Hand-over note after Tuesday's visit to the stationery and gift chain.

They want a mini desktop vacuum robot: a palm-sized cordless vacuum that looks like a small robot, with a face and two eyes that light up. It does not drive itself. Office workers and students push it over a desk to clear crumbs up to 4 mm, eraser dust and ash. It is a gift-shelf item, so it has to be cheap. Volume is 100,000 a year.

What they need:
- At most 90 mm across, 65 mm high and 130 g without accessories.
- Rated 3.7 V and 2 W, with one hour's running on a charge.
- Recharged within 4 hours from any USB Type-C lead at 5 V. Plug overmoulds measure up to 12.35 x 6.5 mm.
- Holds 10 g of dirt and empties without tools. The filter must be washable.
- Starts and stops with one thumb.
- Does not scratch a varnished desk, and is quiet enough for a shared office.
- Survives a thumb at 50 N on the control, a palm at 30 N on top, and a finger pushed up the inlet at 30 N. That finger must not reach anything that turns.
- Small push-in nozzles will follow later, so leave them a place.

It lives indoors, dry but dusty.

On our side it is the usual small-appliance set-up: presses, turning, plastics and rubber moulding, die-cutting, printing, painting, board assembly and welding in house or nearby. Outside suppliers cover springs, fasteners, motors, batteries, textiles, brushes, magnets, castings and extrusions.

## Design

## What a crumb, a thumb and an hour ask for

A 4 mm crumb sets the narrowest passage. One hour at 2 W needs 2 Wh. The heaviest load is the thumb: 50 N on a control that should click at a few newtons. The finger's 30 N acts upward, right under the fan.

I take a brushed 130-size motor, 20 mm across its round sides and 15 mm across its flats, and a protected 18350 lithium-ion pack. The pack holds 3.7 V x 0.7 Ah = 2.6 Wh.

## Fitting motor, cell and dust under 65 mm

The motor stands shaft down on the centre line, with its face at the seam between head and dust cup. From the desk up: 4.5 mm of bristle, a 25 mm cup, 27 mm of motor, then board, switch and button. The top is at 63.7 mm.

| Choice | Taken | Alternative | Why it loses |
|---|---|---|---|
| Motor | upright | lying | A 40 mm fan on edge needs about 44 mm with casing and gaps. Bristles and two shells make 53, leaving 12 mm for dust, board and switch |
| Cell | beside the motor | above it | 29.5 + 27 + 18.4 + a 2.2 mm roof = 77 mm |
| Dirt | through the fan, filter round the wall | filter under the fan | The filter would share the 12.5 mm between shroud and floor with the dirt, which would soon cover it |
| Cup joint | twist lock | push-on snap | The same hooks would have to hold a lift and yield to a pull |

The vacuum slides on twelve nylon tufts on a 62 mm circle. They loosen dirt, touch the desk softly, and leave gaps about 12 mm wide and 4.5 mm high for crumbs.

## Letting crumbs through the fan

Air rises through a 14 mm inlet tube into the eye of a 40 mm impeller. A shroud with a skirt turns air and dirt down into the cup. Dirt stays there, and air leaves through a mesh ring and seven slots.

- **Pressure:** tip speed is π x 0.04 x 11,500/60 = 24 m/s, so ½ρu² gives about 350 Pa before losses.
- **Flow:** I expect about 1.3 l/s, still to be tested. That is 8.4 m/s in the tube.
- **Torque:** ρQu² = 0.9 W, or 0.75 mN m at that speed. The motor gives 1.1 mN m running and 6 mN m stalled, so no gearing is needed. Its own bushes carry the fan.
- **Passage:** the five-bar finger guard passes 4.4 mm and the room under the fan's disc is 5 mm high.

The tube alone sucks only at the centre. A second mouth, a drum 15 mm ahead of it, joins it by a throat and brings suction about 20 mm forward. Behind the front slot the filter frame folds in to this drum as a black bay. The bay keeps dirty mesh from showing under the face, keys the filter and gives fingers a grip. It costs some dust room and mesh.

About 2,000 mm² of woven mesh remains, with 0.1 mm openings. A foam ring under the deck, squeezed 0.75 mm, seals the filter's rim.

## A lock that does not hang on springs

Three rigid lugs in the cup's lip hold a ledge round the deck, overlapping it by 0.7 mm. The twist is 25°. Unequal lug widths and spacing let the cup fit one way only, so a slot always sits under the face.

The click is separate. Three studs on the deck press down three fingers of the lip, 13 mm long and 2 mm deep, by up to 0.85 mm. Strain is 1.5 x 2 x 0.85/13² = 1.5%, or 35 MPa at 2.3 GPa. ABS yields near 40, so fingers bent at every emptying must be longer or shallower. I estimate 0.3 N m to turn it, to be tested.

## Where 50 N of thumb goes

The switch clicks at 3.5 N and 0.4 mm. At 0.9 mm the button's 5 mm pad lands on the switch housing: 50 N over 12 mm² is 4 MPa. A collar on the motor clamp backs the board round the switch. Ribs pass the force to two deck posts, at about 2 MPa each. The deck hangs from the dome on three screws, which take under 20 N each.

## Pieces at 100,000 a year

At this volume moulds suit every shaped plastic piece, and details such as hooks and bosses add no parts.

| Piece | Material | Process | What it asks of the shape |
|---|---|---|---|
| Dome | white ABS | moulded in a polished mould | 1° flank; slides for face recess and charging port |
| Visor | black PC | moulded, heat-staked | plain pegs; gate on a hidden tab |
| Eye lens | blue acrylic | moulded | flat back |
| Button | ABS | moulded | parted at its flange, out of sight |
| Dust cup | ABS | moulded, four slides | slot ends splay so the slides draw |
| Deck, clamp, shroud, impeller | ABS | moulded | drafted ribs and bosses; one slide, in the deck |
| Filter frame | PP | moulded in splits | windows widen outward |
| Filter mesh | woven PP | die-cut, wound, welded | plain strip |
| Seal, washer, pad, light mask | foam | die-cut | flat |
| Three boards | FR4 | etched, reflowed | flat outlines |
| Tufts and anchors | nylon, brass | bought filament; sheared strip | blind holes with anchor grooves |

Motor, cell, switch, connectors, the charging board's two resistors and eleven 2 x 6 mm screws are bought.

## Leads that stay in the head

The main board over the motor carries switch, controller and charger. Four leads run to cell, motor, eyes and charging socket. Each has its own connector, no two alike. All stay above the deck, so none crosses the twist lock.

The motor runs at 0.55 A. A resettable fuse holds 0.75 A and trips at 1.5 A. A jammed fan draws 1.7 to 2.4 A through it, so it opens if the controller fails to cut the motor.

The charging socket's mouth lies 3.5 mm inside the skin, so the dome's opening has to admit the plug's overmould. It is 12.8 x 7 mm.

## Building and opening it

1. Tuft the cup and snap in the filter.
2. On the deck, fit seal, washer, pad and motor, press on the impeller, then screw on the shroud.
3. Add cell, charging board and eye board, then the clamp, the main board and the leads, cell last.
4. Stake the visor, with its lens, into the dome. Drop the button into the upturned dome, lower in the deck and drive three screws.
5. Twist on the cup.

The user twists off the cup, tips it out, presses two hooks through the side slots and washes the filter. Changing the cell means removing dome, main board and clamp, seven screws in all, and peeling the cell off its adhesive pad.

## Against the brief

Two changes asked for here, a finer filter cloth and less strained lock fingers, are not yet in the model below, which cannot be released before they are.

- **Size:** met, 80.3 mm of 90 across the index marks and 63.7 mm of 65 high.
- **Mass:** estimated at 120 g; to be weighed.
- **3.7 V, 2 W, one hour:** met with a new cell, 2.6/2 = 1.3 h. At 80% capacity the sum gives 1.04 h, too close to count on: an aged pack is to be tested, and one of higher capacity in the same size fitted if it falls short.
- **Charging:** 0.7 Ah/0.3 A = 2.3 h plus the final taper, about 3 h; to be tested. The plug fits with 0.45 mm to spare in width and 0.5 mm in height. A lead with Type-C plugs at both ends gives no charge without a 5.1 kΩ resistor to ground on each of the socket's two CC pins; both sit on the charging board, behind the socket.
- **10 g of dirt:** met by volume with light breadcrumbs, to be tested with other dirt. At 0.35 g/ml the breadcrumbs take 29 ml. A 19 mm cup would hold about 15 ml below the tube's top (19 ml of ring, less bay, seat and tuft bosses), which needs dirt of 0.67 g/ml. The 25 mm cup adds 6 mm at 2.8 ml per mm and holds 32 ml. Whether it still picks up with 10 g inside is to be tested.
- **4 mm crumbs:** they have room all the way, as the cup rides 4.5 mm above the desk and the guard passes 4.4 mm. With 3.5 mm of bristle they could be taken only by lowering the inlet over them. The suction that the longer bristles cost is to be tested.
- **Ash:** missed in part. The finest goes through 0.1 mm mesh. A finer washable cloth must replace it. Which cloth holds ash, welds to the PP frame and still lets enough air through 2,000 mm² has to be found by trial.
- **Emptying, one-thumb control, lit eyes:** met. The cup opens by a 25° twist, one button clicks at 3.5 N, and light guides bring the lamps' light to both eyes.
- **Washing:** the filter comes out, but its hooks lie 1.9 mm deep in slots 3.8 mm high; releasing them by fingernail is to be tested.
- **Thumb, 50 N:** pad and posts are low in stress; bending of clamp and deck is to be tested.
- **Palm, 30 N:** to be tested on the dome.
- **Finger, 30 N:** the guard, which passes a ball of 4.4 mm at most, keeps it from the fan if its bars hold; they are 1.2 x 1.2 mm at the rim and have still to be worked out. Each of the shroud's six vanes takes 5 N over a 5.1 mm span. With both ends held, that is 5 N x 2.55 mm on the 3.2 x 1.2 mm inner end, 17 MPa; to be tested, as is the 1 mm gap to the blades under load. ABS yields near 40 MPa, and vanes 1.6 mm wide would reach 33 MPa, too little margin. The wider ones cost about 7% of the outlet.
- **Desk finish and noise:** to be tested. The foam washer under the motor is there to damp noise.
- **Dusty room:** the motor's bush and the charging port are open to dust; a run in ash has to show whether they need a shield and a flap.
- **Nozzles:** the place is there; its grip is to be tested. The inlet tapers 1.5° a side and leaves 10.2 mm of socket between bell mouth and guard.
- **Cheap:** not costed.

Trade-offs I accept: dirt strikes the blades, and the front slot passes less air than the others.

Still open: nothing stops the motor running with the cup off. The shroud stays screwed on for that reason, with no gap that passes a ball of more than 5.1 mm, but the buyer must be asked whether a cut-out switch is needed.

design.py (build123d, millimetres) builds the pieces and their assembly, and ends with product, the parts list, where each made piece names the folder of its shop programs. Its other words: bodies: what moves as one, the first standing still; joins: how the copies of a body hold; joints: a tree, each at 0 in the pose drawn; after: joints that move first; holds_by: the pair that keeps a setting, or hand, or load; stops: copies that meet at the end of a range; followers: pushed along until they touch; cables: drawn only; order: each copy with the way it comes from, and how far; show: about six seconds of the product at work; comes_out: pulls right out; in_place: wound, tied or threaded where it sits; limbs: a latch, tab or flap that bends as part of its piece; yearly: how many are made in a year; spec: the ratings, loads, sizes and flows of such a product; turn: leaves its place by turning; drives: what moves each axis; tools: tool points with their payload. Part 1 of 2:

FILE: design.py
"""Mini desktop vacuum: a head with motor, fan, cell and boards, twist-locked on a dust cup that glides on bristles."""

from functools import cache
from math import asin, cos, degrees, radians, sin, tan

from build123d import *


# Heights count from the seam between dome and cup; bearings count anticlockwise from +x; the face looks to -y.
BODY_R = 40
SEAM_Z = 29.5  # the seam above the desk
SEAM_CHAMFER = 0.35
FRONT, REAR = 270, 90
DRAFT, RIB_DRAFT = 1, 0.6  # degrees
RIB = 1.2  # ribs and light walls
PLAY = 0.2  # between mouldings
LEAD_IN = 0.3
ROOT_R = 0.5  # where ribs and bosses meet a wall

# Screws, 2 x 6 thread-forming
SCREW_D, SCREW_L, SCREW_HEAD_D, SCREW_HEAD_H = 2, 6, 3.8, 1.6
PILOT_D, CLEAR_D, BOSS_D, WELL_D = 1.6, 2.3, 4.5, 4.6
PILOT_DEPTH, DOME_PILOT_DEPTH = 6, 7.2
SPIGOT_R, SPIGOT_H = BOSS_D / 2 + 0.1, 1  # a cup that centres a boss

# Dome
DOME_ARCS = ((126, 9), (17, 63), (26, 86.5))  # flank, shoulder, crown: radius, and the slope at which each ends
DOME_WALL = 2.2
REBATE_R, REBATE_H = 38.9, 4.7  # takes the cup's lip
PILLAR_R, PILLAR_BEARINGS, PILLAR_TOP = 29.5, (51, 180, 309), 20.5  # uneven: the deck fits one way, and two stop the cell's ends
PORT_W, PORT_H, PORT_CORNER_R = 12.8, 7, 0.7  # passes a USB Type-C plug's overmould of 12.35 x 6.5, even with square corners
MARK_W, MARK_L, MARK_H = 2, 3.5, 0.3  # raised index marks at the back of the seam; the dome's is also its gate's pad

# Visor and eyes
VISOR_W, VISOR_Z0, VISOR_Z1 = 47, 5.5, 24.6  # its recess in the dome
VISOR_R_TOP, VISOR_R_BOTTOM, VISOR_GAP, VISOR_EDGE_R = 9.5, 7, 0.2, 0.3
VISOR_T = 1.2
TAB_W, TAB_H, TAB_Y, TAB_PLAY = 4, 0.9, -37.2, 0.5  # a tab behind the lower edge takes the gate
PEG_X, PEG_ZS, PEG_D, PEG_HEAD_D, PEG_HEAD_H = 19, (10, 18.5), 1.6, 3, 0.7  # heat-staked
EYE_PITCH, EYE_Z, EYE_D = 20.6, 13.6, 2
WINDOW_W, WINDOW_H = 31, 9.8  # in the dome behind the eyes
LENS_BACK_Y, LENS_BAR_H, LENS_COLLAR_D, LENS_PLAY = -33.3, 3.4, 3, 0.1
MASK_T, MASK_HOLE_D, MASK_WEB = 2, 3.4, 3.1

# Button
BUTTON_D, BUTTON_GAP, BUTTON_TOP, BUTTON_CROWN, BUTTON_EDGE_R = 18.5, 0.4, 34.2, 0.15, 0.6
BUTTON_WALL, BUTTON_COLLAR_H = 1.6, 0.9
BUTTON_PAD_D = 5  # wider than the switch's soft plunger: past the click it lands on the switch's housing, which takes a heavy thumb
BUTTON_FLOAT = 0.3  # play upward, so that the dome never holds the switch shut
FLANGE_R, FLANGE_T, FLANGE_Z = 10.5, 1, 31.8  # keeps the cap captive

# Dust cup
CUP_H, CUP_EDGE_R = 25, 7.5
CUP_WALL, CUP_FLOOR = 2.4, 2
SLOTS, SLOT_Z, SLOT_W, SLOT_H, SLOT_RIM_R = 7, -8.6, 23.5, 3.8, 0.7
SLOT_DEPTH, SLOT_SPLAY = 5, 15  # the ends of a slot open outward, some further for the mould's slides
SLOT_BEARINGS = [FRONT + k * 360 / SLOTS for k in range(SLOTS)]
FLOOR_Z = CUP_FLOOR - CUP_H
INLET_D, INLET_WALL, INLET_TOP, INLET_TAPER, INLET_BELL_R = 14, 1.6, -11.1, 1.5, 1.5  # also the nozzle socket
DRUM_D, DRUM_Y = 13.2, -15  # the inlet's leading mouth: a round drum that stands behind the front slot
DRUM_TOP, THROAT_W = -12.8, 7  # it is open below, and a throat leads from it into the tube
SEAT_R, SEAT_TOP, SEAT_STEP_W = 33.4, -19.8, 2  # a ring that centres the filter, and the step that it stands on
SEAT_LEAD, FOOT_LEAD = 1, 0.5  # the filter goes in oval, squeezed at its hooks: the ring's inner slope leads the bay in, and a chamfer the foot

# Twist lock: three rigid lugs in the cup's lip hold a ledge that runs round the deck
LIP_R, LIP_H = 38.7, 4.4
LIP_MID_R = (LIP_R + BODY_R - CUP_WALL) / 2
LUGS = ((REAR, 4), (REAR + 2 * 360 / SLOTS, 12), (REAR - 2 * 360 / SLOTS, 12))  # bearing and width, in degrees: behind piers, and unlike, so the cup fits one way
LUG_R, LUG_Z, LUG_PLAY = 36.7, 2.2, 0.2
TOOTH_W, WINDOW_PLAY = 4, 0.5  # degrees; a wide lug is two teeth with a post between, and each tooth stands over a window and a rib
LEDGE_R, LEDGE_Z, LEDGE_TOP = 37.4, 0.2, LUG_Z - LUG_PLAY
TWIST, OPEN_PLAY, ENTRY_PLAY = 25, 0.5, 3.5  # degrees; an entry's play lies toward the open stop and toward the ledge
RAMP_L, RAMP_H, FUNNEL_H = 2, 0.7, 0.6  # the ledge's ends: a ramp above draws the seal tight, and a funnel below finds the lug
STOP_W = 3  # degrees

# Detents: studs on the deck click past bumps on three fingers of the lip, which carry no pull; about 0.3 N m with the seal's drag
DETENT_BEARINGS = (25, 128, 270)
FINGER_L, FINGER_Z, FINGER_TOP, FINGER_SLIT, FINGER_SWING = 13, 1.2, 3.2, 1, 4.1  # length from root to bump; the swing, in degrees, ends on the cup's rim
DETENT_H, DETENT_LAND, DETENT_GAP, DETENT_L = 1.05, 0.3, 0.1, 3
DETENT_HOLD, DETENT_ENTRY = 55, 30  # slopes of the bump's flanks
STUD_W, STUD_BACKING, STUD_R, STUD_Z, STUD_TOP = 3, 1, 38.6, FINGER_TOP + PLAY, 4.5  # the width, and the backing to each side, in degrees
LIFT = 35  # the head, raised clear for emptying

# Tufts
TUFTS, TUFT_R, TUFT_W, TUFT_T = 12, 31, 4.2, 2
TUFT_OUT = SEAM_Z - CUP_H
BRISTLE_D, BRISTLE_PITCH, BRISTLE_FAN = 0.5, 0.58, 1.06
BRISTLE_ROWS = ((-0.6, 6, 18), (0, 7, 19), (0.6, 6, 20))  # offset, strands, outward lean
TUFT_DEPTH, TUFT_CORNER_R, TUFT_PRESS = 4, 0.6, 0.06
ANCHOR_SEAT, ANCHOR_PRESS = 0.4, 0.08  # an anchor is driven into a groove at each end of the hole, tight in length and thickness
ANCHOR_L, ANCHOR_H, ANCHOR_T, ANCHOR_Z = TUFT_W + 2 * ANCHOR_SEAT, 1.6, 0.5, 2.3

# Filter: a cage with mesh welded round it, which the deck's foam seal presses on to its step
SEAL_R, SEAL_W, SEAL_T, SEAL_SQUEEZE = 34.7, 3, 2, 0.75  # soft foam, squeezed by 38%, and by 28% when the lock's play is taken up
FILTER_Z, FILTER_RIM_W, FILTER_BORE_R = -22.1, 1, SEAT_R + PLAY
FILTER_FLANGE_Z, FILTER_FLANGE_R = -5.7, 36.3
FILTER_RIB_X, FILTER_RIB_W, FILTER_SIDE_W = 17.5, 3, 8  # two narrow ribs at the back, and a wide one at each side
HOOK_X, HOOK_T, HOOK_W, HOOK_BARB, HOOK_LAND = 36, 1, 3, 1, 0.4  # two hooks catch 0.5 under the top edges of the side slots; pressed in there, they let it out for washing
HOOK_Z, HOOK_ENTRY = SLOT_Z + SLOT_H / 2 - LEAD_IN, 30  # a barb's ledge, and the slope of its lead-in
MESH_R, MESH_T, MESH_Z0, MESH_Z1, MESH_LAP = 34.7, 0.5, -21.3, -5.8, 1.5  # the lap is welded round each window
# The mesh is woven PP with openings of 0.1, a third open, and takes about 5 Pa; it is drawn as a plain band

# Bay: behind the front slot the cage folds in to the inlet's drum; the deep room round the drum is shut to the dirt, and open to the cleaned air outside the mesh
BAY_W, BAY_BACK_W = 21, 17  # at the cage and at the drum
BAY_WALL, BAY_FIT, BAY_SOLE_Y = 1.1, 0.1, -27  # its black floor ends short of the front tuft's boss
BAY_EAVE_Y, BAY_SLOPE = -22.3, 20  # its roof lies on the drum and rises to the slot; it breaks the dirt's swirl, and is the filter's grip
MESH_GAP = 2 * round(degrees(asin((BAY_W / 2 + BAY_WALL) / MESH_R)))  # degrees; the mesh ends at each side of the bay

# Deck
DECK_Z, DECK_T, DECK_R, DECK_RIM_TOP = -2.1, 1.4, 36.3, 5.8
DECK_TOP = DECK_Z + DECK_T
POCKET_H, POCKET_PLAY, POCKET_FLOOR = 8, 0.15, -1
POST_Y, POST_TOP, POST_CORE_D = 16, 22.8, 2.3
SADDLE_Y, SADDLE_TOP = 14, 7.5
GROOVE_DEPTH, GROOVE_TOP = 1.2, 8  # posts that hold the eye board
BEZEL_W, BEZEL_Y, BEZEL_T, BEZEL_TOP = 14, 35, 1.2, 13
BEZEL_WINDOW_W, BEZEL_WINDOW_H = 9.4, 3.7  # round the USB Type-C receptacle's nose
RAIL_X, RAIL_L = 6.6, 8
GATE_PAD_D, GATE_PAD_R, GATE_PAD_BEARING = 4, 30, 150  # under the deck, between guide ring and seal, where nothing passes

# Motor, size 130, shaft down with its face on the seam
MOTOR_D, MOTOR_FLATS, MOTOR_L, MOTOR_BELL_L = 20, 15, 25, 5
MOTOR_NOSE_D, MOTOR_NOSE_L, MOTOR_TAIL_D, MOTOR_TAIL_L = 6, 1.6, 10, 2
SHAFT_D, SHAFT_L = 2, 8.1  # a straight knurl, 2.2 over its crests, bites into the hub; the shaft is drawn plain
ARMATURE_D, ARMATURE_Z, ARMATURE_L = 12.5, 3, 14
TAG_Y, TAG_Z, TAG_L = 4, 22, 2.5
WASHER_D, WASHER_HOLE_D, WASHER_T = 14.5, 6.5, 1.5  # squeezed by a third

# Impeller and guide ring
FAN_D, FAN_GAP, FAN_DISC_T, HUB_D, HUB_PRESS = 40, 1, 1.2, 5, 0.02
BLADES, BLADE_T, BLADE_H = 7, 1.1, 4
BLADE_LINE = ((8, -10), (13, -27), (18.8, -45))  # radius and bearing: swept back for a fan that turns anticlockwise
FAN_TOP = DECK_Z - FAN_GAP
FAN_H = FAN_DISC_T + BLADE_H
HUB_L = SHAFT_L + FAN_TOP  # pressed on until flush with the shaft's end
GUIDE_Z = FAN_TOP - FAN_H - FAN_GAP - RIB
GUIDE_PLATE_R, SKIRT_R, SKIRT_Z, SKIRT_FLARE = FAN_D / 2, 26.3, RIB, 3  # the skirt ends above the bay's roof
COLLAR_BORE, COLLAR_H, VANES, VANE_H, VANE_T = 17.9, 1.9, 6, 3.4, 3.2
GUARD_BARS, GUARD_T, GUARD_DROP = 5, 1.2, 2.8  # the narrowest place for dirt: it passes 4.4; the fan's room is 5 high, its throats 5.8 and the outlet 5.1
EARS, EAR_R, EAR_D, EAR_REACH = 3, 29.5, 7, 3.6  # screwed to blind bosses, which keep the deck shut inside its seal
EAR_Z = DECK_Z - SPIGOT_H

# Cell: a protected 18350 pack, lying beside the motor
CELL_D, CELL_L, CELL_X = 18.4, 38, 18.6
PAD_L, PAD_W, PAD_T, PAD_CORNER_R, PAD_SQUEEZE = 24, 8, 2, 1, 0.6
CELL_Z = DECK_TOP + PAD_T - PAD_SQUEEZE + CELL_D / 2

# Clamp and boards
CLAMP_T, CLAMP_SKIRT_H, CLAMP_ARM_W, CLAMP_REACH, CLAMP_BOSS_DROP = 1.4, 2.8, 5.5, 23, 4.1
DOWEL_Y, DOWEL_D, DOWEL_SHOULDER_D = 9.5, 2, 3.4
KEEPER_W, KEEPER_REACH, KEEPER_FOOT_L = 4, 31.3, 3  # an arm of the clamp that keeps the eye board in its grooves
PCB_T, PCB_CORNER_R, PCB_HOLE_D = 1, 0.8, 2.2
MAIN_W, MAIN_L, MAIN_CORNER_R, MAIN_Z, MAIN_SCREW_X = 40, 36, 3, 27.5, 16
SWITCH_W, SWITCH_BODY_H, SWITCH_H, SWITCH_DISC_Z, PLUNGER_D = 6, 2.6, 3.5, 1, 3
BUTTON_STROKE = SWITCH_H - SWITCH_BODY_H
EYE_BOARD_Y, EYE_BOARD_W, EYE_BOARD_H, EYE_STEM_W = -30, 30, 10, 22
EYE_PADS = ((2.3, -9), (6, -9))  # minus, plus
USB_W, USB_H, USB_L = 8.94, 3.26, 6.8  # USB Type-C receptacle, mouth 8.34 x 2.56
USB_MOUTH_W, USB_MOUTH_H, USB_MOUTH_L, USB_OVERHANG = 8.34, 2.56, 6.2, 1.2
USB_TONGUE_W, USB_TONGUE_T = 6.69, 0.7
USB_BOARD_W, USB_BOARD_L, USB_BOARD_Z, USB_SCREW_Y = 16, 14.6, 6.7, 23
USB_PADS = ((5.5, 0), (-5.5, 0))  # minus, plus
CC_X, CC_Y, CC_SIZE = 3, 4, (1.6, 0.8, 0.5)  # resistors between the USB board's screw and its socket
USB_EDGE_Y = BEZEL_Y - 0.25
USB_Z = USB_BOARD_Z + PCB_T + USB_H / 2

# Keyed JST sockets under the main board, no two alike
SOCKET_INSET, SOCKET_WALL, PLUG_OUT, PLUG_GRIP = 0.8, 0.55, 1.8, 0.04
SOCKETS = {  # ways, pitch, (depth, width, height), mouth, the bearing it faces
    "Cell": (3, 2, (7.6, 9.9, 5.5), (MAIN_W / 2 - SOCKET_INSET, 9.5), 0),
    "Motor": (2, 2, (7.6, 7.9, 5.5), (SOCKET_INSET - MAIN_W / 2, -9.5), 180),
    "Charge": (2, 1.25, (4.05, 5.75, 4.25), (-9, MAIN_L / 2 - SOCKET_INSET), REAR),
    "Eye": (2, 1, (4.25, 4, 2.9), (8, SOCKET_INSET - MAIN_L / 2), FRONT),
}

UP = (Align.CENTER, Align.CENTER, Align.MIN)
DOWN = (Align.CENTER, Align.CENTER, Align.MAX)
FACE_PLANE = Plane.XZ.offset(BODY_R / 2)  # from here forward, to -y
BACK_PLANE = Plane.XZ.offset(-BEZEL_Y + 1)


def lean(height, angle=DRAFT):
    """How far a wall leans over that height."""
    return height * tan(radians(angle))


def polar(radius, bearing):
    return radius * cos(radians(bearing)), radius * sin(radians(bearing))


PILLARS = [polar(PILLAR_R, bearing) for bearing in PILLAR_BEARINGS]
POSTS = [(0, POST_Y), (0, -POST_Y)]
MAIN_SCREWS = [(MAIN_SCREW_X, 0), (-MAIN_SCREW_X, 0)]
DOWELS = [(0, DOWEL_Y), (0, -DOWEL_Y)]
PEGS = [(side * PEG_X, z) for side in (1, -1) for z in PEG_ZS]
EYES = [(side * EYE_PITCH / 2, EYE_Z) for side in (1, -1)]
EAR_SCREWS = [polar(EAR_R, k * 360 / EARS) for k in range(EARS)]
TEETH = sorted({bearing + side * (width - TOOTH_W) / 2 for bearing, width in LUGS for side in (1, -1)})
FILTER_TOP = DECK_Z - SEAL_T + SEAL_SQUEEZE
SKIRT_H = DECK_Z - GUIDE_Z
SKIRT_TOP_R = SKIRT_R + lean(SKIRT_H - SKIRT_Z, SKIRT_FLARE)
GATE_PAD = polar(GATE_PAD_R, GATE_PAD_BEARING)


def finger_root(bearing):
    """The bearing at which the finger of that detent leaves the lip."""
    return bearing - degrees(FINGER_L / LIP_MID_R)


def sector(inner, outer, first, last):
    """A part of a ring, between two bearings."""
    with BuildSketch() as outline:
        with BuildLine():
            inside = CenterArc((0, 0), inner, first, last - first)
            outside = CenterArc((0, 0), outer, first, last - first)
            Line(inside @ 0, outside @ 0)
            Line(inside @ 1, outside @ 1)
        make_face()
    return outline.sketch


def turned(*corners):
    """A ring or disc about z, from the corners (radius, height) of its section."""
    with BuildPart() as ring:
        with BuildSketch(Plane.XZ):
            with BuildLine():
                Polyline(*corners, close=True)
            make_face()
        revolve(axis=Axis.Z)
    return ring.part


def pin(diameter, foot, tip):
    """A drafted round pin or core, that diameter at its tip and wider at its foot."""
    return turned((0, foot), (diameter / 2 + lean(abs(tip - foot), RIB_DRAFT), foot), (diameter / 2, tip), (0, tip))


def pilot(mouth, floor):
    """A screw's drafted pilot hole with its lead-in."""
    way = 1 if floor > mouth else -1
    r, taper = PILOT_D / 2, lean(abs(floor - mouth) / 2, RIB_DRAFT)
    return turned((0, mouth), (r + LEAD_IN, mouth), (r + taper, mouth + way * LEAD_IN), (r - taper, floor), (0, floor))


def can_outline(more=0):
    """The motor's flat-sided section."""
    with BuildSketch() as outline:
        Circle(MOTOR_D / 2 + more)
        Rectangle(MOTOR_FLATS + 2 * more, 2 * MOTOR_D, mode=Mode.INTERSECT)
    return outline.sketch


def circles_at(part, height):
    """The round edges at that height, smallest first."""
    edges = part.edges().filter_by(GeomType.CIRCLE).filter_by_position(Axis.Z, height - 0.01, height + 0.01)
    return edges.sort_by(SortBy.RADIUS)


def level_face(part, height):
    """The largest flat face at that height."""
    return part.faces().filter_by(Plane.XY).filter_by_position(Axis.Z, height - 0.01, height + 0.01).sort_by(SortBy.AREA)[-1]


@cache
def dome_body(inset=0, below=0):
    """The solid under the dome's skin, or under a surface that far inside it; it may run on below the seam."""
    with BuildPart() as body:
        with BuildSketch(Plane.XZ):
            with BuildLine() as skin:
                at, slope = Vector(BODY_R, 0), DRAFT
                for radius, end in (*DOME_ARCS, (None, 90)):
                    radius = radius or at.X / cos(radians(slope))
                    centre = at - Vector(polar(radius, slope))
                    arc = CenterArc(centre, radius - inset, slope, end - slope)
                    at, slope = centre + Vector(polar(radius, end)), end
                foot = Vector(BODY_R, 0) - Vector(polar(inset, DRAFT))
                skirt = [foot + (lean(below), -below)] if below else []
                Polyline(foot, *skirt, (0, foot.Y - below), arc @ 1)
            make_face()
        revolve(axis=Axis.Z)
    return body.part


def visor_prism(gap=0):
    """The visor's outline, drawn forward through the dome."""
    with BuildPart() as prism:
        with BuildSketch(FACE_PLANE) as outline:
            with Locations((0, (VISOR_Z0 + VISOR_Z1) / 2)):
                Rectangle(VISOR_W - 2 * gap, VISOR_Z1 - VISOR_Z0 - 2 * gap)
            fillet(outline.vertices().group_by(Axis.Y)[-1], VISOR_R_TOP - gap)
            fillet(outline.vertices().group_by(Axis.Y)[0], VISOR_R_BOTTOM - gap)
        extrude(amount=BODY_R)
    return prism.part


def visor_rim(part):
    """The edges in which the visor's flanks meet its face."""
    skin = dome_body().shell()
    flanks = part.faces().filter_by(lambda face: face.geom_type in (GeomType.PLANE, GeomType.CYLINDER))
    return [edge for edge in flanks.edges() if skin.distance_to(edge @ 0.5) < 0.01]


def port_prism():
    """The charging port's opening, drawn back through the dome."""
    with BuildPart() as prism:
        with BuildSketch(BACK_PLANE):
            with Locations((0, USB_Z)):
                RectangleRounded(PORT_W, PORT_H, PORT_CORNER_R)
        extrude(amount=-BODY_R)
    return prism.part


def index_mark(bearing, foot, length):
    """A raised tick that runs from the seam up the dome, or down the cup."""
    with BuildPart() as mark:
        with BuildSketch(Plane.XY.offset(foot)):
            with PolarLocations(BODY_R + MARK_H, 1, bearing):
                Rectangle(MARK_H + ROOT_R, MARK_W, align=(Align.MAX, Align.CENTER))
        extrude(amount=length, taper=3 * DRAFT)
    return mark.part


def make_dome():
    crown = dome_body().bounding_box().max.Z
    hole_r = BUTTON_D / 2 + BUTTON_GAP
    with BuildPart() as inside:  # screw bosses with their ties
        with Locations(*PILLARS):
            add(pin(BOSS_D, crown, PILLAR_TOP))
        with BuildSketch(Plane.XY.offset(PILLAR_TOP + 2)):
            with Locations(*[Rot(0, 0, bearing) for bearing in PILLAR_BEARINGS]):
                with Locations((PILLAR_R + 5, 0)):
                    Rectangle(8, 1)
        extrude(amount=8, taper=-RIB_DRAFT)
        add(dome_body(DOME_WALL - 0.5), mode=Mode.INTERSECT)
    with BuildPart() as recess:
        add(visor_prism())
        add(dome_body(VISOR_T), mode=Mode.SUBTRACT)
    with BuildPart() as dome:
        add(dome_body())
        Cylinder(hole_r, 2 * crown, align=UP, mode=Mode.SUBTRACT)
        fillet(dome.edges().filter_by(GeomType.CIRCLE).sort_by(Axis.Z)[-1], BUTTON_GAP)
        add(dome_body(DOME_WALL, 1), mode=Mode.SUBTRACT)
        Cone(REBATE_R, REBATE_R - lean(REBATE_H, RIB_DRAFT), REBATE_H, align=UP, mode=Mode.SUBTRACT)
        Cylinder(FLANGE_R + 2 * PLAY, FLANGE_Z + BUTTON_FLOAT, align=UP, mode=Mode.SUBTRACT)
        add(recess.part, mode=Mode.SUBTRACT)
        with BuildSketch(FACE_PLANE):
            with Locations((0, EYE_Z)):
                SlotOverall(WINDOW_W, WINDOW_H)
            with Locations(*PEGS):
                Circle((PEG_D + PLAY) / 2)
        extrude(amount=BODY_R, mode=Mode.SUBTRACT)
        add(port_prism(), mode=Mode.SUBTRACT)
        with Locations((0, PLAY - REBATE_R)):  # room for the visor's tab and its scar
            Box(TAB_W + 2 * TAB_PLAY, DOME_WALL, VISOR_Z0 + VISOR_GAP + TAB_H + TAB_PLAY, align=(Align.CENTER, Align.MIN, Align.MIN), mode=Mode.SUBTRACT)
        add(index_mark(REAR, 0, MARK_L))
        add(inside.part)
        with Locations(*PILLARS):
            add(pilot(PILLAR_TOP, PILLAR_TOP + DOME_PILOT_DEPTH), mode=Mode.SUBTRACT)
    return dome.part


def visor_shell(peg_inset):
    """The visor with its tab, and plain pegs that end that far under the dome's skin."""
    with BuildPart() as pegs:
        with BuildSketch(FACE_PLANE):
            with Locations(*PEGS):
                Circle(PEG_D / 2)
        extrude(amount=BODY_R)
        add(dome_body(VISOR_T / 2), mode=Mode.INTERSECT)
        add(dome_body(peg_inset), mode=Mode.SUBTRACT)
    with BuildPart() as visor:
        add(visor_prism(VISOR_GAP))
        add(dome_body(), mode=Mode.INTERSECT)
        add(dome_body(VISOR_T), mode=Mode.SUBTRACT)
        fillet(visor_rim(visor), VISOR_EDGE_R)
        with Locations((0, TAB_Y, VISOR_Z0 + VISOR_GAP)):
            Box(TAB_W, BODY_R + TAB_Y - VISOR_T, TAB_H, align=(Align.CENTER, Align.MAX, Align.MIN))
        add(pegs.part)
        with BuildSketch(FACE_PLANE):
            with Locations(*EYES):
                Circle((EYE_D + LENS_PLAY) / 2)
        extrude(amount=BODY_R, mode=Mode.SUBTRACT)
    return visor.part


def make_visor():
    with BuildPart() as heads:  # the pegs as staked over the dome's inside
        with BuildSketch(FACE_PLANE):
            with Locations(*PEGS):
                Circle(PEG_HEAD_D / 2)
        extrude(amount=BODY_R)
        add(dome_body(DOME_WALL), mode=Mode.INTERSECT)
        add(dome_body(DOME_WALL + PEG_HEAD_H), mode=Mode.SUBTRACT)
    with BuildPart() as visor:
        add(visor_shell(DOME_WALL + PEG_HEAD_H / 2))
        add(heads.part)
    return visor.part


def make_eye_lens():
    """A light guide: two pins on a bar carry the lamps' light to the visor's face."""
    back = Plane.XZ.offset(-LENS_BACK_Y)
    with BuildPart() as collars:
        with BuildSketch(back):
            with Locations(*EYES):
                Circle(LENS_COLLAR_D / 2)
        extrude(amount=BODY_R / 4)
        add(dome_body(VISOR_T), mode=Mode.INTERSECT)
    with BuildPart() as lens:
        with BuildSketch(back):
            with Locations(*EYES):
                Circle(EYE_D / 2)
        extrude(amount=BODY_R / 4)
        add(dome_body(), mode=Mode.INTERSECT)
        add(collars.part)
        with BuildSketch(back):
            with Locations((0, EYE_Z)):
                SlotOverall(EYE_PITCH + LENS_BAR_H, LENS_BAR_H)
        extrude(amount=RIB)
    return lens.part


def make_light_mask():
    with BuildPart() as mask:
        with BuildSketch():
            SlotCenterToCenter(EYE_PITCH, MASK_HOLE_D + 2 * MASK_WEB)
            with GridLocations(EYE_PITCH, 0, 2, 1):
                Circle(MASK_HOLE_D / 2, mode=Mode.SUBTRACT)
        extrude(amount=MASK_T)
    return mask.part


def make_button():
    """Origin: the top of the flange."""
    r, top = BUTTON_D / 2, BUTTON_TOP - FLANGE_Z
    ceiling = top - BUTTON_CROWN - BUTTON_WALL
    with BuildPart() as button:
        with BuildSketch(Plane.XZ) as section:
            with BuildLine():
                TangentArc((0, top), (r, top - BUTTON_CROWN), tangent=(1, 0))
                Polyline((r, top - BUTTON_CROWN), (r, BUTTON_COLLAR_H), (r + PLAY, BUTTON_COLLAR_H - PLAY), (r + PLAY, 0), (FLANGE_R, 0),
                         (FLANGE_R, -FLANGE_T), (r - BUTTON_WALL, -FLANGE_T), (r - BUTTON_WALL - lean(ceiling + FLANGE_T), ceiling), (0, ceiling), (0, top))
            make_face()
            fillet(section.vertices().sort_by(Axis.Y)[-2], BUTTON_EDGE_R)
        revolve(axis=Axis.Z)
        add(pin(BUTTON_PAD_D, ceiling, MAIN_Z + PCB_T + SWITCH_H - FLANGE_Z))
        fillet(circles_at(button, ceiling), LEAD_IN)
    return button.part


def slide_bearing(bearing):
    """The cup's slides draw out to four sides: the side that lies nearest."""
    return 90 * round(bearing / 90)


def slot_cutter(bearing):
    """An exhaust slot. The end toward its slide opens far enough to let that draw out."""
    off = slide_bearing(bearing) - bearing
    mouth = (BODY_R ** 2 - (SLOT_W / 2) ** 2) ** 0.5
    with BuildPart() as cutter:
        for x in (BODY_R + 1, BODY_R - SLOT_DEPTH):
            left, right = (side * (SLOT_W / 2 + lean(x - mouth, max(SLOT_SPLAY, side * off + DRAFT))) for side in (1, -1))
            with BuildSketch(Plane.YZ.rotated((0, 0, bearing)).offset(x)):
                with Locations(((left + right) / 2, SLOT_Z)):
                    SlotOverall(left - right, SLOT_H + 2 * lean(x - BODY_R))
        loft(ruled=True)
    return cutter.part


def lip_opening(corners, height):
    """An opening through the cup's lip, from the seam up, that runs the way its slide draws and takes in those corners (radius, bearing)."""
    side = slide_bearing(corners[-1][1])
    across = [polar(radius, bearing - side)[1] for radius, bearing in corners]
    with BuildPart() as opening:
        with BuildSketch(Plane.YZ.rotated((0, 0, side)).offset(BODY_R / 2)) as outline:
            with Locations((min(across), 0)):
                Rectangle(max(across) - min(across), height, align=Align.MIN)
            fillet(outline.vertices().group_by(Axis.Y)[-1], LEAD_IN)
        extrude(amount=BODY_R)
    return opening.part


def tooth_window(bearing):
    """The window that parts a lug's tooth from the rib below it."""
    return lip_opening([(radius, bearing + side * (TOOTH_W / 2 + WINDOW_PLAY)) for radius in (LUG_R, BODY_R - CUP_WALL) for side in (-1, 1)], LUG_Z)


def finger_slit(bearing):
    """The slit under a detent's finger."""
    return lip_opening([(LIP_MID_R, finger_root(bearing)), (LIP_MID_R, bearing + degrees((DETENT_L + FINGER_SLIT) / LIP_MID_R))], FINGER_Z)


def tooth_rib():
    """A lug's tooth with its lead-in, and the rib that runs on from it to the cup's floor; it lies on +x."""
    with BuildPart() as rib:
        with BuildSketch(Plane.XY.offset(LIP_H)):
            add(sector(LUG_R - 1, BODY_R, -TOOTH_W / 2, TOOTH_W / 2))
        extrude(amount=FLOOR_Z - LIP_H, taper=-RIB_DRAFT)
        add(turned((LUG_R - lean(LIP_H - FLOOR_Z, RIB_DRAFT), FLOOR_Z), (LIP_MID_R, FLOOR_Z + CUP_EDGE_R - CUP_WALL), (LIP_MID_R, LIP_H),
                   (LUG_R + ROOT_R, LIP_H), (LUG_R, LIP_H - ROOT_R)), mode=Mode.INTERSECT)
    return rib.part


def detent_cutter(bearing):
    """Lowers the lip where a stud sweeps, leaves the bump standing, and frees the finger's tip."""
    inner, outer = BODY_R - CUP_WALL - 0.5, LIP_R + 0.5
    foot = DETENT_GAP - lean(STUD_Z - FINGER_TOP, 90 - DETENT_HOLD)
    crest = foot + lean(DETENT_H, 90 - DETENT_HOLD)
    across = Plane((*polar(LIP_MID_R, bearing), FINGER_TOP), x_dir=polar(1, bearing + 90), z_dir=polar(1, bearing))
    with BuildPart() as cutter:
        with BuildSketch(Plane.XY.offset(FINGER_TOP)):
            add(sector(inner, outer, finger_root(bearing), bearing + TWIST + ENTRY_PLAY))
        extrude(amount=LIP_H)
        fillet(cutter.edges().filter_by(GeomType.LINE).group_by(Axis.Z)[0], ROOT_R)
        with BuildSketch(across):
            with BuildLine():
                Polyline((foot, 0), (crest, DETENT_H), (crest + DETENT_LAND, DETENT_H), (crest + DETENT_LAND + lean(DETENT_H, 90 - DETENT_ENTRY), 0), close=True)
            make_face()
        extrude(amount=CUP_WALL, both=True, mode=Mode.SUBTRACT)
        with BuildSketch(across):
            with Locations((DETENT_L, -FINGER_TOP)):
                Rectangle(FINGER_SLIT, LIP_H, align=Align.MIN)
        extrude(amount=RIB, both=True)
    return cutter.part


def drum_body(inset, foot):
    """The inlet's drum with its throat, or the room that far inside them, from that height up."""
    height = DRUM_TOP - inset - foot
    more = lean(height, INLET_TAPER) - inset
    with BuildPart() as drum:
        with BuildSketch(Plane.XY.offset(foot)) as outline:
            with Locations((0, DRUM_Y)):
                Circle(DRUM_D / 2 + more)
            Rectangle(THROAT_W + 2 * (INLET_WALL + more), -DRUM_Y, align=(Align.CENTER, Align.MAX))
            fillet([corner for corner in outline.vertices() if DRUM_Y < corner.Y < -1], 2 * ROOT_R + inset)
        extrude(amount=height, taper=INLET_TAPER)
        fillet(drum.edges().group_by(Axis.Z)[-1], ROOT_R)
    return drum.part


def make_dust_cup():
    inner_r = BODY_R - CUP_WALL
    tube_r = INLET_D / 2 + INLET_WALL
    with BuildPart() as room:
        add(turned((0, FLOOR_Z), (inner_r - lean(-FLOOR_Z), FLOOR_Z), (inner_r + lean(LIP_H), LIP_H), (0, LIP_H)))
        fillet(circles_at(room, FLOOR_Z), CUP_EDGE_R - CUP_WALL)
    with BuildPart() as cup:
        add(turned((0, -CUP_H), (BODY_R - lean(CUP_H), -CUP_H), (BODY_R, 0), (LIP_R, 0), (LIP_R - lean(LIP_H, RIB_DRAFT), LIP_H), (0, LIP_H)))
        fillet(circles_at(cup, -CUP_H), CUP_EDGE_R)
        chamfer(circles_at(cup, 0)[-1], SEAM_CHAMFER)
        chamfer(circles_at(cup, LIP_H), LEAD_IN)
        add(room.part, mode=Mode.SUBTRACT)
        # exhaust slots with softened rims
        for bearing in SLOT_BEARINGS:
            add(slot_cutter(bearing), mode=Mode.SUBTRACT)
        skin = max(cup.faces().filter_by(GeomType.CONE).filter_by(lambda f: f.inner_wires()), key=lambda f: f.bounding_box().size.X)
        fillet([edge for rim in skin.inner_wires() for edge in rim.edges()], SLOT_RIM_R)
        # the inlet's tube and drum, with a bell mouth
        add(turned((0, FLOOR_Z), (tube_r + lean(INLET_TOP - FLOOR_Z, INLET_TAPER), FLOOR_Z), (tube_r, INLET_TOP), (0, INLET_TOP)))
        add(drum_body(0, FLOOR_Z))
        fillet(level_face(cup, FLOOR_Z).inner_wires()[0].edges(), ROOT_R)
        add(turned((0, -CUP_H), (INLET_D / 2 + lean(INLET_TOP + CUP_H, INLET_TAPER), -CUP_H), (INLET_D / 2, INLET_TOP), (0, INLET_TOP)), mode=Mode.SUBTRACT)
        add(drum_body(INLET_WALL, -CUP_H), mode=Mode.SUBTRACT)
        fillet(level_face(cup, -CUP_H).inner_wires()[0].edges(), INLET_BELL_R)
        chamfer(circles_at(cup, INLET_TOP)[1], LEAD_IN)
        # the filter's seat, and the tuft bosses with their holes and the anchors' grooves
        add(turned((SEAT_R - RIB - SEAT_LEAD, FLOOR_Z - 0.5), (SEAT_R + SEAT_STEP_W, FLOOR_Z - 0.5), (SEAT_R + SEAT_STEP_W, FILTER_Z), (SEAT_R, FILTER_Z),
                   (SEAT_R, SEAT_TOP - LEAD_IN), (SEAT_R - LEAD_IN, SEAT_TOP), (SEAT_R - RIB, SEAT_TOP)))
        with BuildSketch(Plane.XY.offset(FLOOR_Z - 0.5)):
            with PolarLocations(TUFT_R - PLAY, TUFTS, FRONT):
                RectangleRounded(TUFT_T + 2 * RIB, TUFT_W + 2 * RIB, 0.5)
        extrude(amount=SEAT_TOP - FLOOR_Z + 0.5, taper=DRAFT)
        fillet(level_face(cup, FLOOR_Z).outer_wire().edges(), ROOT_R - 0.1)
        with BuildSketch(Plane.XY.offset(-CUP_H)):
            with PolarLocations(TUFT_R, TUFTS, FRONT):
                RectangleRounded(TUFT_T, TUFT_W, TUFT_CORNER_R)
        extrude(amount=TUFT_DEPTH, taper=RIB_DRAFT, mode=Mode.SUBTRACT)
        with BuildSketch(Plane.XY.offset(-CUP_H)):
            with PolarLocations(TUFT_R, TUFTS, FRONT):
                Rectangle(ANCHOR_T - ANCHOR_PRESS, ANCHOR_L - ANCHOR_PRESS)
        extrude(amount=ANCHOR_Z + ANCHOR_H / 2, mode=Mode.SUBTRACT)
        # lugs of the twist lock, fingers of its detents, and marks for locked and open
        with Locations(*[Rot(0, 0, bearing) for bearing in TEETH]):
            add(tooth_rib())
        add([tooth_window(bearing) for bearing in TEETH], mode=Mode.SUBTRACT)
        add([detent_cutter(bearing) for bearing in DETENT_BEARINGS], mode=Mode.SUBTRACT)
        add([finger_slit(bearing) for bearing in DETENT_BEARINGS], mode=Mode.SUBTRACT)
        add(index_mark(REAR, -SEAM_CHAMFER, -MARK_L))
        add(index_mark(REAR + TWIST, -SEAM_CHAMFER, -MARK_L / 2))
    return cup.part


def make_tuft():
    """Nylon filaments, folded over the anchor. Origin: the mouth of the hole; +x is outward."""
    with BuildPart() as tuft:
        with BuildSketch():
            RectangleRounded(TUFT_T + TUFT_PRESS, TUFT_W + TUFT_PRESS, TUFT_CORNER_R)
        extrude(amount=TUFT_DEPTH, taper=RIB_DRAFT)
        with Locations((0, 0, ANCHOR_Z)):
            Box(ANCHOR_T, 2 * ANCHOR_L, ANCHOR_H, mode=Mode.SUBTRACT)
        for x, strands, slant in BRISTLE_ROWS:
            for k in range(strands):
                y = (k - (strands - 1) / 2) * BRISTLE_PITCH
                run = Vector(lean(TUFT_OUT, slant), y * (BRISTLE_FAN - 1), -TUFT_OUT)
                with BuildSketch():
                    with Locations((x, y)):
                        Circle(BRISTLE_D / 2)
                extrude(amount=run.length, dir=run.normalized())
    return tuft.part


def make_tuft_anchor():
    with BuildPart() as anchor:
        Box(ANCHOR_H, ANCHOR_L, ANCHOR_T, align=UP)
    return anchor.part


def make_filter_mesh():
    """A strip of mesh, wound round the frame from one side of the bay to the other."""
    with BuildPart() as mesh:
        with BuildSketch(Plane.XY.offset(MESH_Z0)):
            add(sector(MESH_R, MESH_R + MESH_T, FRONT + MESH_GAP / 2, FRONT + 360 - MESH_GAP / 2))
        extrude(amount=MESH_Z1 - MESH_Z0)
    return mesh.part


def filter_bore():
    """The room inside the filter's frame."""
    shoulder = FILTER_FLANGE_Z + RIB
    return turned((0, FILTER_Z), (FILTER_BORE_R, FILTER_Z), (FILTER_BORE_R + lean(shoulder - FILTER_Z, RIB_DRAFT), shoulder), (0, shoulder))


def foot_lead_in():
    """The room that chamfers the bore of the filter's foot; it stops short of the bay."""
    top = FILTER_Z + lean(FOOT_LEAD, 90 - HOOK_ENTRY)
    with BuildPart() as lead:
        with BuildSketch(Plane.XZ.rotated((0, 0, FRONT + MESH_GAP))):
            with BuildLine():
                Polyline((FILTER_BORE_R - RIB - FOOT_LEAD, FILTER_Z), (FILTER_BORE_R + FOOT_LEAD, FILTER_Z), (FILTER_BORE_R, top), (FILTER_BORE_R - RIB, top), close=True)
            make_face()
        revolve(axis=Axis.Z, revolution_arc=360 - 2 * MESH_GAP)
    return lead.part


def bay_plan(wall=0):
    """The bay's outline from the drum to past the cup's wall, or the outline that far outside it."""
    spread = (BAY_W - BAY_BACK_W) / 2 / (MESH_R + DRUM_Y)
    back, front = BAY_BACK_W / 2 + wall, BAY_BACK_W / 2 + wall + spread * (BODY_R + DRUM_Y)
    with BuildSketch() as outline:
        Polygon((back, DRUM_Y + wall), (-back, DRUM_Y + wall), (-front, -BODY_R), (front, -BODY_R), align=None)
        fillet(outline.vertices().group_by(Axis.Y)[-1], ROOT_R + wall)
    return outline.sketch


def bay_body(wall=0):
    """The room in the bay, or the solid that far over and round it."""
    ceiling = DRUM_TOP + BAY_FIT + wall
    eave = ceiling + lean(DRUM_Y - BAY_EAVE_Y, RIB_DRAFT)
    sole = [] if wall else [(DRUM_Y, FILTER_Z + lean(DRUM_Y - BAY_SOLE_Y, RIB_DRAFT))]
    with BuildPart() as bay:
        with BuildSketch(Plane.YZ):
            with BuildLine():
                Polyline((0, ceiling), (DRUM_Y, ceiling), (BAY_EAVE_Y, eave), (-BODY_R, eave + lean(BODY_R + BAY_EAVE_Y, BAY_SLOPE)),
                         (-BODY_R, FILTER_Z), (BAY_SOLE_Y, FILTER_Z), *sole, (0, FILTER_Z), close=True)
            make_face()
        extrude(amount=BAY_W, both=True)
        with BuildSketch(Plane.XY.offset(FILTER_Z)):
            add(bay_plan(wall))
        extrude(amount=CUP_H, taper=RIB_DRAFT if wall else 0, mode=Mode.INTERSECT)
    return bay.part


def drum_notch(top):
    """The room that the bay leaves for the drum, with a lead-in, up to that height."""
    foot, r = FLOOR_Z + BAY_FIT, DRUM_D / 2 + BAY_FIT
    low, high = (r + lean(DRUM_TOP - z, 2 * DRAFT) for z in (foot + LEAD_IN, top))
    return Pos(0, DRUM_Y) * turned((0, foot), (low + LEAD_IN, foot), (low, foot + LEAD_IN), (high, top), (0, top))


def seat_notch():
    """The room that the bay's walls leave for the cup's seat."""
    inner, top = SEAT_R - RIB - BAY_FIT, SEAT_TOP + BAY_FIT
    return turned((inner - SEAT_LEAD, FLOOR_Z), (BODY_R, FLOOR_Z), (BODY_R, FILTER_Z), (FILTER_BORE_R, FILTER_Z), (FILTER_BORE_R, top), (inner, top))


def filter_windows(side, spans):
    """Windows in the cage's back (1) or front (-1), each between two values of x; they widen the way that their half of the mould draws."""
    with BuildPart() as windows:
        with BuildSketch(Plane((0, side * MESH_R, (MESH_Z0 + MESH_Z1) / 2), x_dir=(1, 0, 0), z_dir=(0, -side, 0))):
            for first, last in spans:
                with Locations(((first + last) / 2, 0)):
                    RectangleRounded(abs(last - first), MESH_Z1 - MESH_Z0 - 2 * MESH_LAP, ROOT_R)
        extrude(amount=MESH_R - FILTER_SIDE_W / 2, taper=RIB_DRAFT)
    return windows.part


def make_filter_frame():
    """A cage of two rings and their ribs, with a rim for the seal, two hooks, and the bay."""
    shoulder = FILTER_FLANGE_Z + RIB
    rim_in, rim_out, rim_lean = SEAL_R - FILTER_RIM_W / 2, SEAL_R + FILTER_RIM_W / 2, lean(FILTER_TOP - shoulder)
    rib_in, rib_out, post = FILTER_RIB_X - FILTER_RIB_W / 2, FILTER_RIB_X + FILTER_RIB_W / 2, BAY_W / 2 + BAY_WALL + 2 * MESH_LAP
    back, tip = HOOK_X + HOOK_T, HOOK_Z - HOOK_LAND - lean(HOOK_BARB, 90 - HOOK_ENTRY)
    with BuildPart() as hook:
        with BuildSketch(Plane.XZ):
            with BuildLine():
                Polyline((MESH_R, shoulder), (back, shoulder), (back, HOOK_Z), (back + HOOK_BARB, HOOK_Z), (back + HOOK_BARB, HOOK_Z - HOOK_LAND),
                         (back, tip), (HOOK_X, tip), (HOOK_X, FILTER_FLANGE_Z), (MESH_R, FILTER_FLANGE_Z), close=True)
            make_face()
        extrude(amount=-HOOK_W)
        mirror(about=Plane.YZ)
    with BuildPart() as bay:
        add(bay_body(BAY_WALL))
        with BuildSketch(Plane.XY.offset(FILTER_Z)):
            add(bay_plan(BAY_WALL))
            with BuildSketch(mode=Mode.SUBTRACT):
                add(bay_plan())
                with Locations((0, BAY_SOLE_Y)):
                    Rectangle(2 * BAY_W, BODY_R, align=(Align.CENTER, Align.MIN), mode=Mode.SUBTRACT)
        extrude(amount=FLOOR_Z + BAY_FIT - FILTER_Z)
        Cylinder(MESH_R - ROOT_R, 2 * CUP_H, mode=Mode.INTERSECT)
        add([seat_notch(), drum_notch(DRUM_TOP + BAY_FIT)], mode=Mode.SUBTRACT)
    with BuildPart() as frame:
        add(turned((0, FILTER_Z), (MESH_R, FILTER_Z), (MESH_R, MESH_Z1), (FILTER_FLANGE_R, FILTER_FLANGE_Z), (FILTER_FLANGE_R, shoulder),
                   (rim_out + rim_lean, shoulder), (rim_out, FILTER_TOP), (rim_in, FILTER_TOP), (rim_in - rim_lean, shoulder), (0, shoulder)))
        add(filter_bore(), mode=Mode.SUBTRACT)
        add(foot_lead_in(), mode=Mode.SUBTRACT)
        add(filter_windows(1, [(-BODY_R, -rib_out), (-rib_in, rib_in), (rib_out, BODY_R)]), mode=Mode.SUBTRACT)
        add(filter_windows(-1, [(-BODY_R, -post), (post, BODY_R)]), mode=Mode.SUBTRACT)
        add(hook.part)
        add(bay.part)
        add(bay_body(), mode=Mode.SUBTRACT)
    return frame.part


def make_filter_seal():
    with BuildPart() as seal:
        Cylinder(SEAL_R + SEAL_W / 2, SEAL_T, align=UP)
        Hole(SEAL_R - SEAL_W / 2)
    return seal.part


def bezel_window():
    """The opening for the USB-C receptacle's nose."""
    with BuildPart() as prism:
        with BuildSketch(BACK_PLANE):
            with Locations((0, USB_Z)):
                SlotOverall(BEZEL_WINDOW_W, BEZEL_WINDOW_H)
        extrude(amount=-BODY_R)
    return prism.part


def screw_well():
    """The core under a pillar, through which a driver reaches its screw."""
    return pin(WELL_D, DECK_Z, PILLAR_TOP - RIB)


def post_core():
    """The core under a clamp post."""
    return pin(POST_CORE_D, DECK_Z, POST_TOP - PILOT_DEPTH - RIB)


def entry_cutter(bearing, width):
    """The gap in the deck's ledge that lets the lug of that bearing in, a twist away from its place."""
    half = polar(DECK_R, (width + OPEN_PLAY + ENTRY_PLAY) / 2)[1]
    with BuildPart() as entry:
        with BuildSketch(Plane.YZ.rotated((0, 0, bearing - TWIST + (ENTRY_PLAY - OPEN_PLAY) / 2))):
            with BuildLine():
                Polyline((-half - RAMP_L, LEDGE_Z), (half + RAMP_L, LEDGE_Z), (half, LEDGE_Z + FUNNEL_H), (half, LEDGE_TOP - RAMP_H),
                         (half + RAMP_L, LEDGE_TOP), (half + RAMP_L, STUD_TOP), (-half, STUD_TOP), (-half, LEDGE_Z + FUNNEL_H), close=True)
            make_face()
        extrude(amount=BODY_R)
    return entry.part


def deck_fittings():
    """The deck's plate with all that stands on it inside the rim, rounded at the roots."""
    with BuildPart() as plate:
        add(turned((0, DECK_Z), (BODY_R, DECK_Z), (BODY_R, DECK_TOP), (0, DECK_TOP)))
        # motor pocket, whose flats take the torque, and the clamp's posts
        with BuildSketch(Plane.XY.offset(DECK_TOP)):
            add(can_outline(2 * POCKET_PLAY + RIB))
        extrude(amount=POCKET_H, taper=RIB_DRAFT)
        with Locations(*POSTS):
            add(pin(BOSS_D, DECK_TOP, POST_TOP))
        # cell saddles
        with BuildPart() as saddles:
            with BuildSketch(Plane.XY.offset(DECK_TOP)):
                with Locations((CELL_X, SADDLE_Y), (CELL_X, -SADDLE_Y)):
                    Rectangle(CELL_D + 2 * RIB + PLAY, RIB)
            extrude(amount=SADDLE_TOP - DECK_TOP, taper=RIB_DRAFT)
            with Locations((CELL_X, 0, CELL_Z)):
                Cylinder((CELL_D + PLAY) / 2, CELL_L, rotation=(90, 0, 0), mode=Mode.SUBTRACT)
        # pillars for the dome, and bosses for the USB board and the guide ring
        with Locations(*PILLARS):
            add(pin(WELL_D + 2 * RIB, DECK_TOP, PILLAR_TOP + SPIGOT_H))
        with Locations((0, USB_SCREW_Y)):
            add(pin(BOSS_D, DECK_TOP, USB_BOARD_Z))
        with Locations(*EAR_SCREWS):
            add(pin(BOSS_D, DECK_TOP, EAR_Z + PILOT_DEPTH + RIB))
        # posts for the eye board, tied to the rim, and rails for the USB board
        with BuildSketch(Plane.XY.offset(DECK_TOP)):
            with Locations((0, EYE_BOARD_Y - PCB_T / 2)):
                with GridLocations(EYE_STEM_W + PLAY, 0, 2, 1):
                    Rectangle(2 * GROOVE_DEPTH + PLAY, PCB_T + 2 * RIB + 2 * PLAY)
        extrude(amount=GROOVE_TOP - DECK_TOP, taper=RIB_DRAFT)
        with BuildSketch(Plane.XY.offset(DECK_TOP)):
            with Locations((0, EYE_BOARD_Y - PCB_T - RIB)):
                with GridLocations(EYE_STEM_W + PLAY, 0, 2, 1):
                    Rectangle(RIB, 2, align=(Align.CENTER, Align.MAX))
        extrude(amount=DECK_RIM_TOP - DECK_TOP, taper=RIB_DRAFT)
        with BuildSketch(Plane.XY.offset(DECK_TOP)):
            with Locations((RAIL_X, BEZEL_Y + 0.8), (-RAIL_X, BEZEL_Y + 0.8)):
                Rectangle(RIB, RAIL_L, align=(Align.CENTER, Align.MAX))
        extrude(amount=USB_BOARD_Z - DECK_TOP, taper=RIB_DRAFT)
        fillet([edge for root in level_face(plate, DECK_TOP).inner_wires() for edge in root.edges()], ROOT_R)
        # ties from the posts to the pocket
        with BuildSketch(Plane.XY.offset(DECK_TOP)):
            with GridLocations(0, POST_Y + MOTOR_D / 2 - 1, 1, 2):
                Rectangle(RIB, POST_Y - MOTOR_D / 2 - 2.4)
        extrude(amount=POCKET_H - 1, taper=RIB_DRAFT)
        add(turned((DECK_R - ROOT_R, DECK_Z), (BODY_R, DECK_Z), (BODY_R, DECK_RIM_TOP), (DECK_R - ROOT_R, DECK_RIM_TOP)), mode=Mode.SUBTRACT)
    return plate.part

def make_deck():
    rim_lean, pocket_top = lean(DECK_RIM_TOP - DECK_TOP, RIB_DRAFT), DECK_TOP + POCKET_H
    with BuildPart() as lock:  # the ledge, with a stop at each end of a lug's way, and the detents' studs on their backing
        add(turned((DECK_R - ROOT_R, LEDGE_Z), (LEDGE_R, LEDGE_Z), (LEDGE_R, LEDGE_TOP), (DECK_R - ROOT_R, LEDGE_TOP)))
        with BuildSketch(Plane.XY.offset(LEDGE_TOP)):
            for bearing, width in LUGS:
                locked, opened = bearing + width / 2, bearing - width / 2 - TWIST
                add(sector(DECK_R - ROOT_R, LEDGE_R, locked, locked + STOP_W))
                add(sector(DECK_R - ROOT_R, LEDGE_R, opened - OPEN_PLAY - STOP_W, opened))
            for bearing in DETENT_BEARINGS:
                add(sector(DECK_R - ROOT_R, LEDGE_R, bearing - STUD_W - STUD_BACKING, bearing + STUD_BACKING))
        extrude(amount=STUD_TOP - LEDGE_TOP)
        for lug in LUGS:
            add(entry_cutter(*lug), mode=Mode.SUBTRACT)
        with BuildSketch(Plane.XY.offset(STUD_Z)):
            for bearing in DETENT_BEARINGS:
                add(sector(DECK_R, STUD_R, bearing - STUD_W, bearing))
        extrude(amount=STUD_TOP - STUD_Z)
    with BuildPart() as bezel:  # round the USB socket, clear of the rear lug's way
        with BuildSketch(Plane.XY.offset(DECK_TOP)):
            with Locations((0, BEZEL_Y - 0.1)):
                Rectangle(BEZEL_W, BEZEL_T + PLAY, align=(Align.CENTER, Align.MIN))
        extrude(amount=BEZEL_TOP - DECK_TOP, taper=RIB_DRAFT)
        add(bezel_window(), mode=Mode.SUBTRACT)
        add(turned((DECK_R - ROOT_R, DECK_Z), (BODY_R, DECK_Z), (BODY_R, DECK_RIM_TOP), (DECK_R - ROOT_R, DECK_RIM_TOP)), mode=Mode.SUBTRACT)
    with BuildPart() as pocket:
        with BuildSketch(Plane.XY.offset(POCKET_FLOOR)):
            add(can_outline(POCKET_PLAY))
        extrude(amount=pocket_top - POCKET_FLOOR, taper=-RIB_DRAFT)
        fillet(pocket.edges().group_by(Axis.Z)[0], ROOT_R)
    with BuildPart() as deck:
        add(turned((0, DECK_Z), (DECK_R - LEAD_IN, DECK_Z), (DECK_R, DECK_Z + LEAD_IN), (DECK_R, LEDGE_TOP), (DECK_R - rim_lean, DECK_RIM_TOP),
                   (DECK_R - RIB + rim_lean, DECK_RIM_TOP), (DECK_R - RIB, DECK_TOP), (0, DECK_TOP)))
        fillet(circles_at(deck, DECK_TOP), ROOT_R)
        add([lock.part, deck_fittings(), bezel.part])
        add(pocket.part, mode=Mode.SUBTRACT)
        chamfer(level_face(deck, pocket_top).inner_wires()[0].edges(), LEAD_IN)
        Cylinder((MOTOR_NOSE_D + PLAY) / 2, -DECK_Z, align=DOWN, mode=Mode.SUBTRACT)
        with Locations(*POSTS):
            add(pilot(POST_TOP, POST_TOP - PILOT_DEPTH), mode=Mode.SUBTRACT)
            add(post_core(), mode=Mode.SUBTRACT)
        # the pillars are hollow, each with a cup that centres a boss of the dome
        with Locations(*PILLARS):
            add(turned((0, PILLAR_TOP), (SPIGOT_R, PILLAR_TOP), (SPIGOT_R + LEAD_IN, PILLAR_TOP + SPIGOT_H), (0, PILLAR_TOP + SPIGOT_H)), mode=Mode.SUBTRACT)
            add(screw_well(), mode=Mode.SUBTRACT)
            Cylinder(CLEAR_D / 2, PILLAR_TOP, align=UP, mode=Mode.SUBTRACT)
        # grooves for the eye board, and a pilot for the USB board
        with BuildSketch(Plane.XY.offset(DECK_TOP)):
            with Locations((0, EYE_BOARD_Y - PCB_T / 2)):
                Rectangle(EYE_STEM_W + 2 * PLAY, PCB_T + PLAY)
        extrude(amount=GROOVE_TOP - DECK_TOP, taper=-RIB_DRAFT, mode=Mode.SUBTRACT)
        with Locations((0, USB_SCREW_Y)):
            add(pilot(USB_BOARD_Z, DECK_TOP), mode=Mode.SUBTRACT)
        # underneath: a spigot and a blind pilot for each ear of the guide ring, and the gate's pad
        with Locations(*EAR_SCREWS):
            add(pin(BOSS_D, DECK_Z, EAR_Z))
            add(pilot(EAR_Z, EAR_Z + PILOT_DEPTH), mode=Mode.SUBTRACT)
        with Locations(GATE_PAD):
            add(pin(GATE_PAD_D, DECK_Z, EAR_Z))
    return deck.part


def make_guide_ring():
    """Shroud, finger guard and a skirt that steers the dirt down. Origin: under the shroud."""
    seat = EAR_Z - GUIDE_Z
    with BuildPart() as guard:
        with BuildSketch(Plane.XY.offset(RIB)):
            with PolarLocations(0, GUARD_BARS, REAR):
                Rectangle(INLET_D / 2 + 0.5, GUARD_T, align=(Align.MIN, Align.CENTER))
            Circle(GUARD_T)
        extrude(amount=-RIB - GUARD_DROP)
        add(turned((0, -GUARD_DROP), (RIB, -GUARD_DROP), (INLET_D / 2 - 0.5, 0), (COLLAR_BORE / 2, 0), (COLLAR_BORE / 2, RIB), (0, RIB)), mode=Mode.INTERSECT)
    with BuildPart() as ring:
        add(turned((SKIRT_R - RIB, SKIRT_Z), (SKIRT_R, SKIRT_Z), (SKIRT_TOP_R, SKIRT_H), (SKIRT_TOP_R - RIB, SKIRT_H)))
        with BuildSketch(Plane.XY.offset(SKIRT_H)):
            with PolarLocations(EAR_R, EARS):
                Circle(EAR_D / 2)
                Rectangle(EAR_REACH, EAR_D, align=(Align.MAX, Align.CENTER))
        extrude(amount=-SPIGOT_H - RIB)
        with Locations(*EAR_SCREWS):
            add(turned((0, seat), (SPIGOT_R, seat), (SPIGOT_R + LEAD_IN, SKIRT_H), (0, SKIRT_H)), mode=Mode.SUBTRACT)
            Cylinder(CLEAR_D / 2, SKIRT_H, align=UP, mode=Mode.SUBTRACT)
        add(turned((INLET_D / 2, 0), (COLLAR_BORE / 2, 0), (COLLAR_BORE / 2, LEAD_IN - COLLAR_H), (COLLAR_BORE / 2 + LEAD_IN, -COLLAR_H),
                   (COLLAR_BORE / 2 + RIB, -COLLAR_H), (COLLAR_BORE / 2 + RIB, 0), (GUIDE_PLATE_R, 0), (GUIDE_PLATE_R, RIB), (INLET_D / 2, RIB)))
        fillet([edge for edge in circles_at(ring, 0) if abs(edge.radius - COLLAR_BORE / 2 - RIB) < 0.01], ROOT_R)
        add(guard.part)
        with BuildPart(mode=Mode.PRIVATE) as vane:
            with BuildSketch(Plane.XZ):
                with BuildLine():
                    Polyline((GUIDE_PLATE_R - 1, 0), (GUIDE_PLATE_R, 0), (SKIRT_R - RIB, SKIRT_Z), (SKIRT_R - 0.5, SKIRT_Z), (SKIRT_R - 0.5, VANE_H),
                             (GUIDE_PLATE_R, RIB), (GUIDE_PLATE_R - 1, RIB), close=True)
                make_face()
            extrude(amount=VANE_T / 2, both=True)
        with PolarLocations(0, VANES, 180 / VANES):
            add(vane.part)
    return ring.part


def make_impeller():
    """Origin: the back of its disc."""
    bore = (SHAFT_D - HUB_PRESS) / 2
    with BuildPart() as impeller:
        Cylinder(FAN_D / 2, FAN_DISC_T, align=DOWN)
        add(pin(HUB_D, -FAN_DISC_T, -HUB_L))
        with BuildLine(mode=Mode.PRIVATE) as camber:
            ThreePointArc(*[polar(*point) for point in BLADE_LINE])
        with BuildSketch(Plane.XY.offset(-FAN_DISC_T)):
            with PolarLocations(0, BLADES):
                SlotArc(camber.line.edge(), BLADE_T)
        extrude(amount=BLADE_H, dir=(0, 0, -1), taper=RIB_DRAFT)
        fillet([edge for root in level_face(impeller, -FAN_DISC_T).inner_wires() for edge in root.edges()], ROOT_R)
        add(turned((0, 0), (bore + LEAD_IN, 0), (bore, -LEAD_IN), (bore, -HUB_L), (0, -HUB_L)), mode=Mode.SUBTRACT)
    return impeller.part
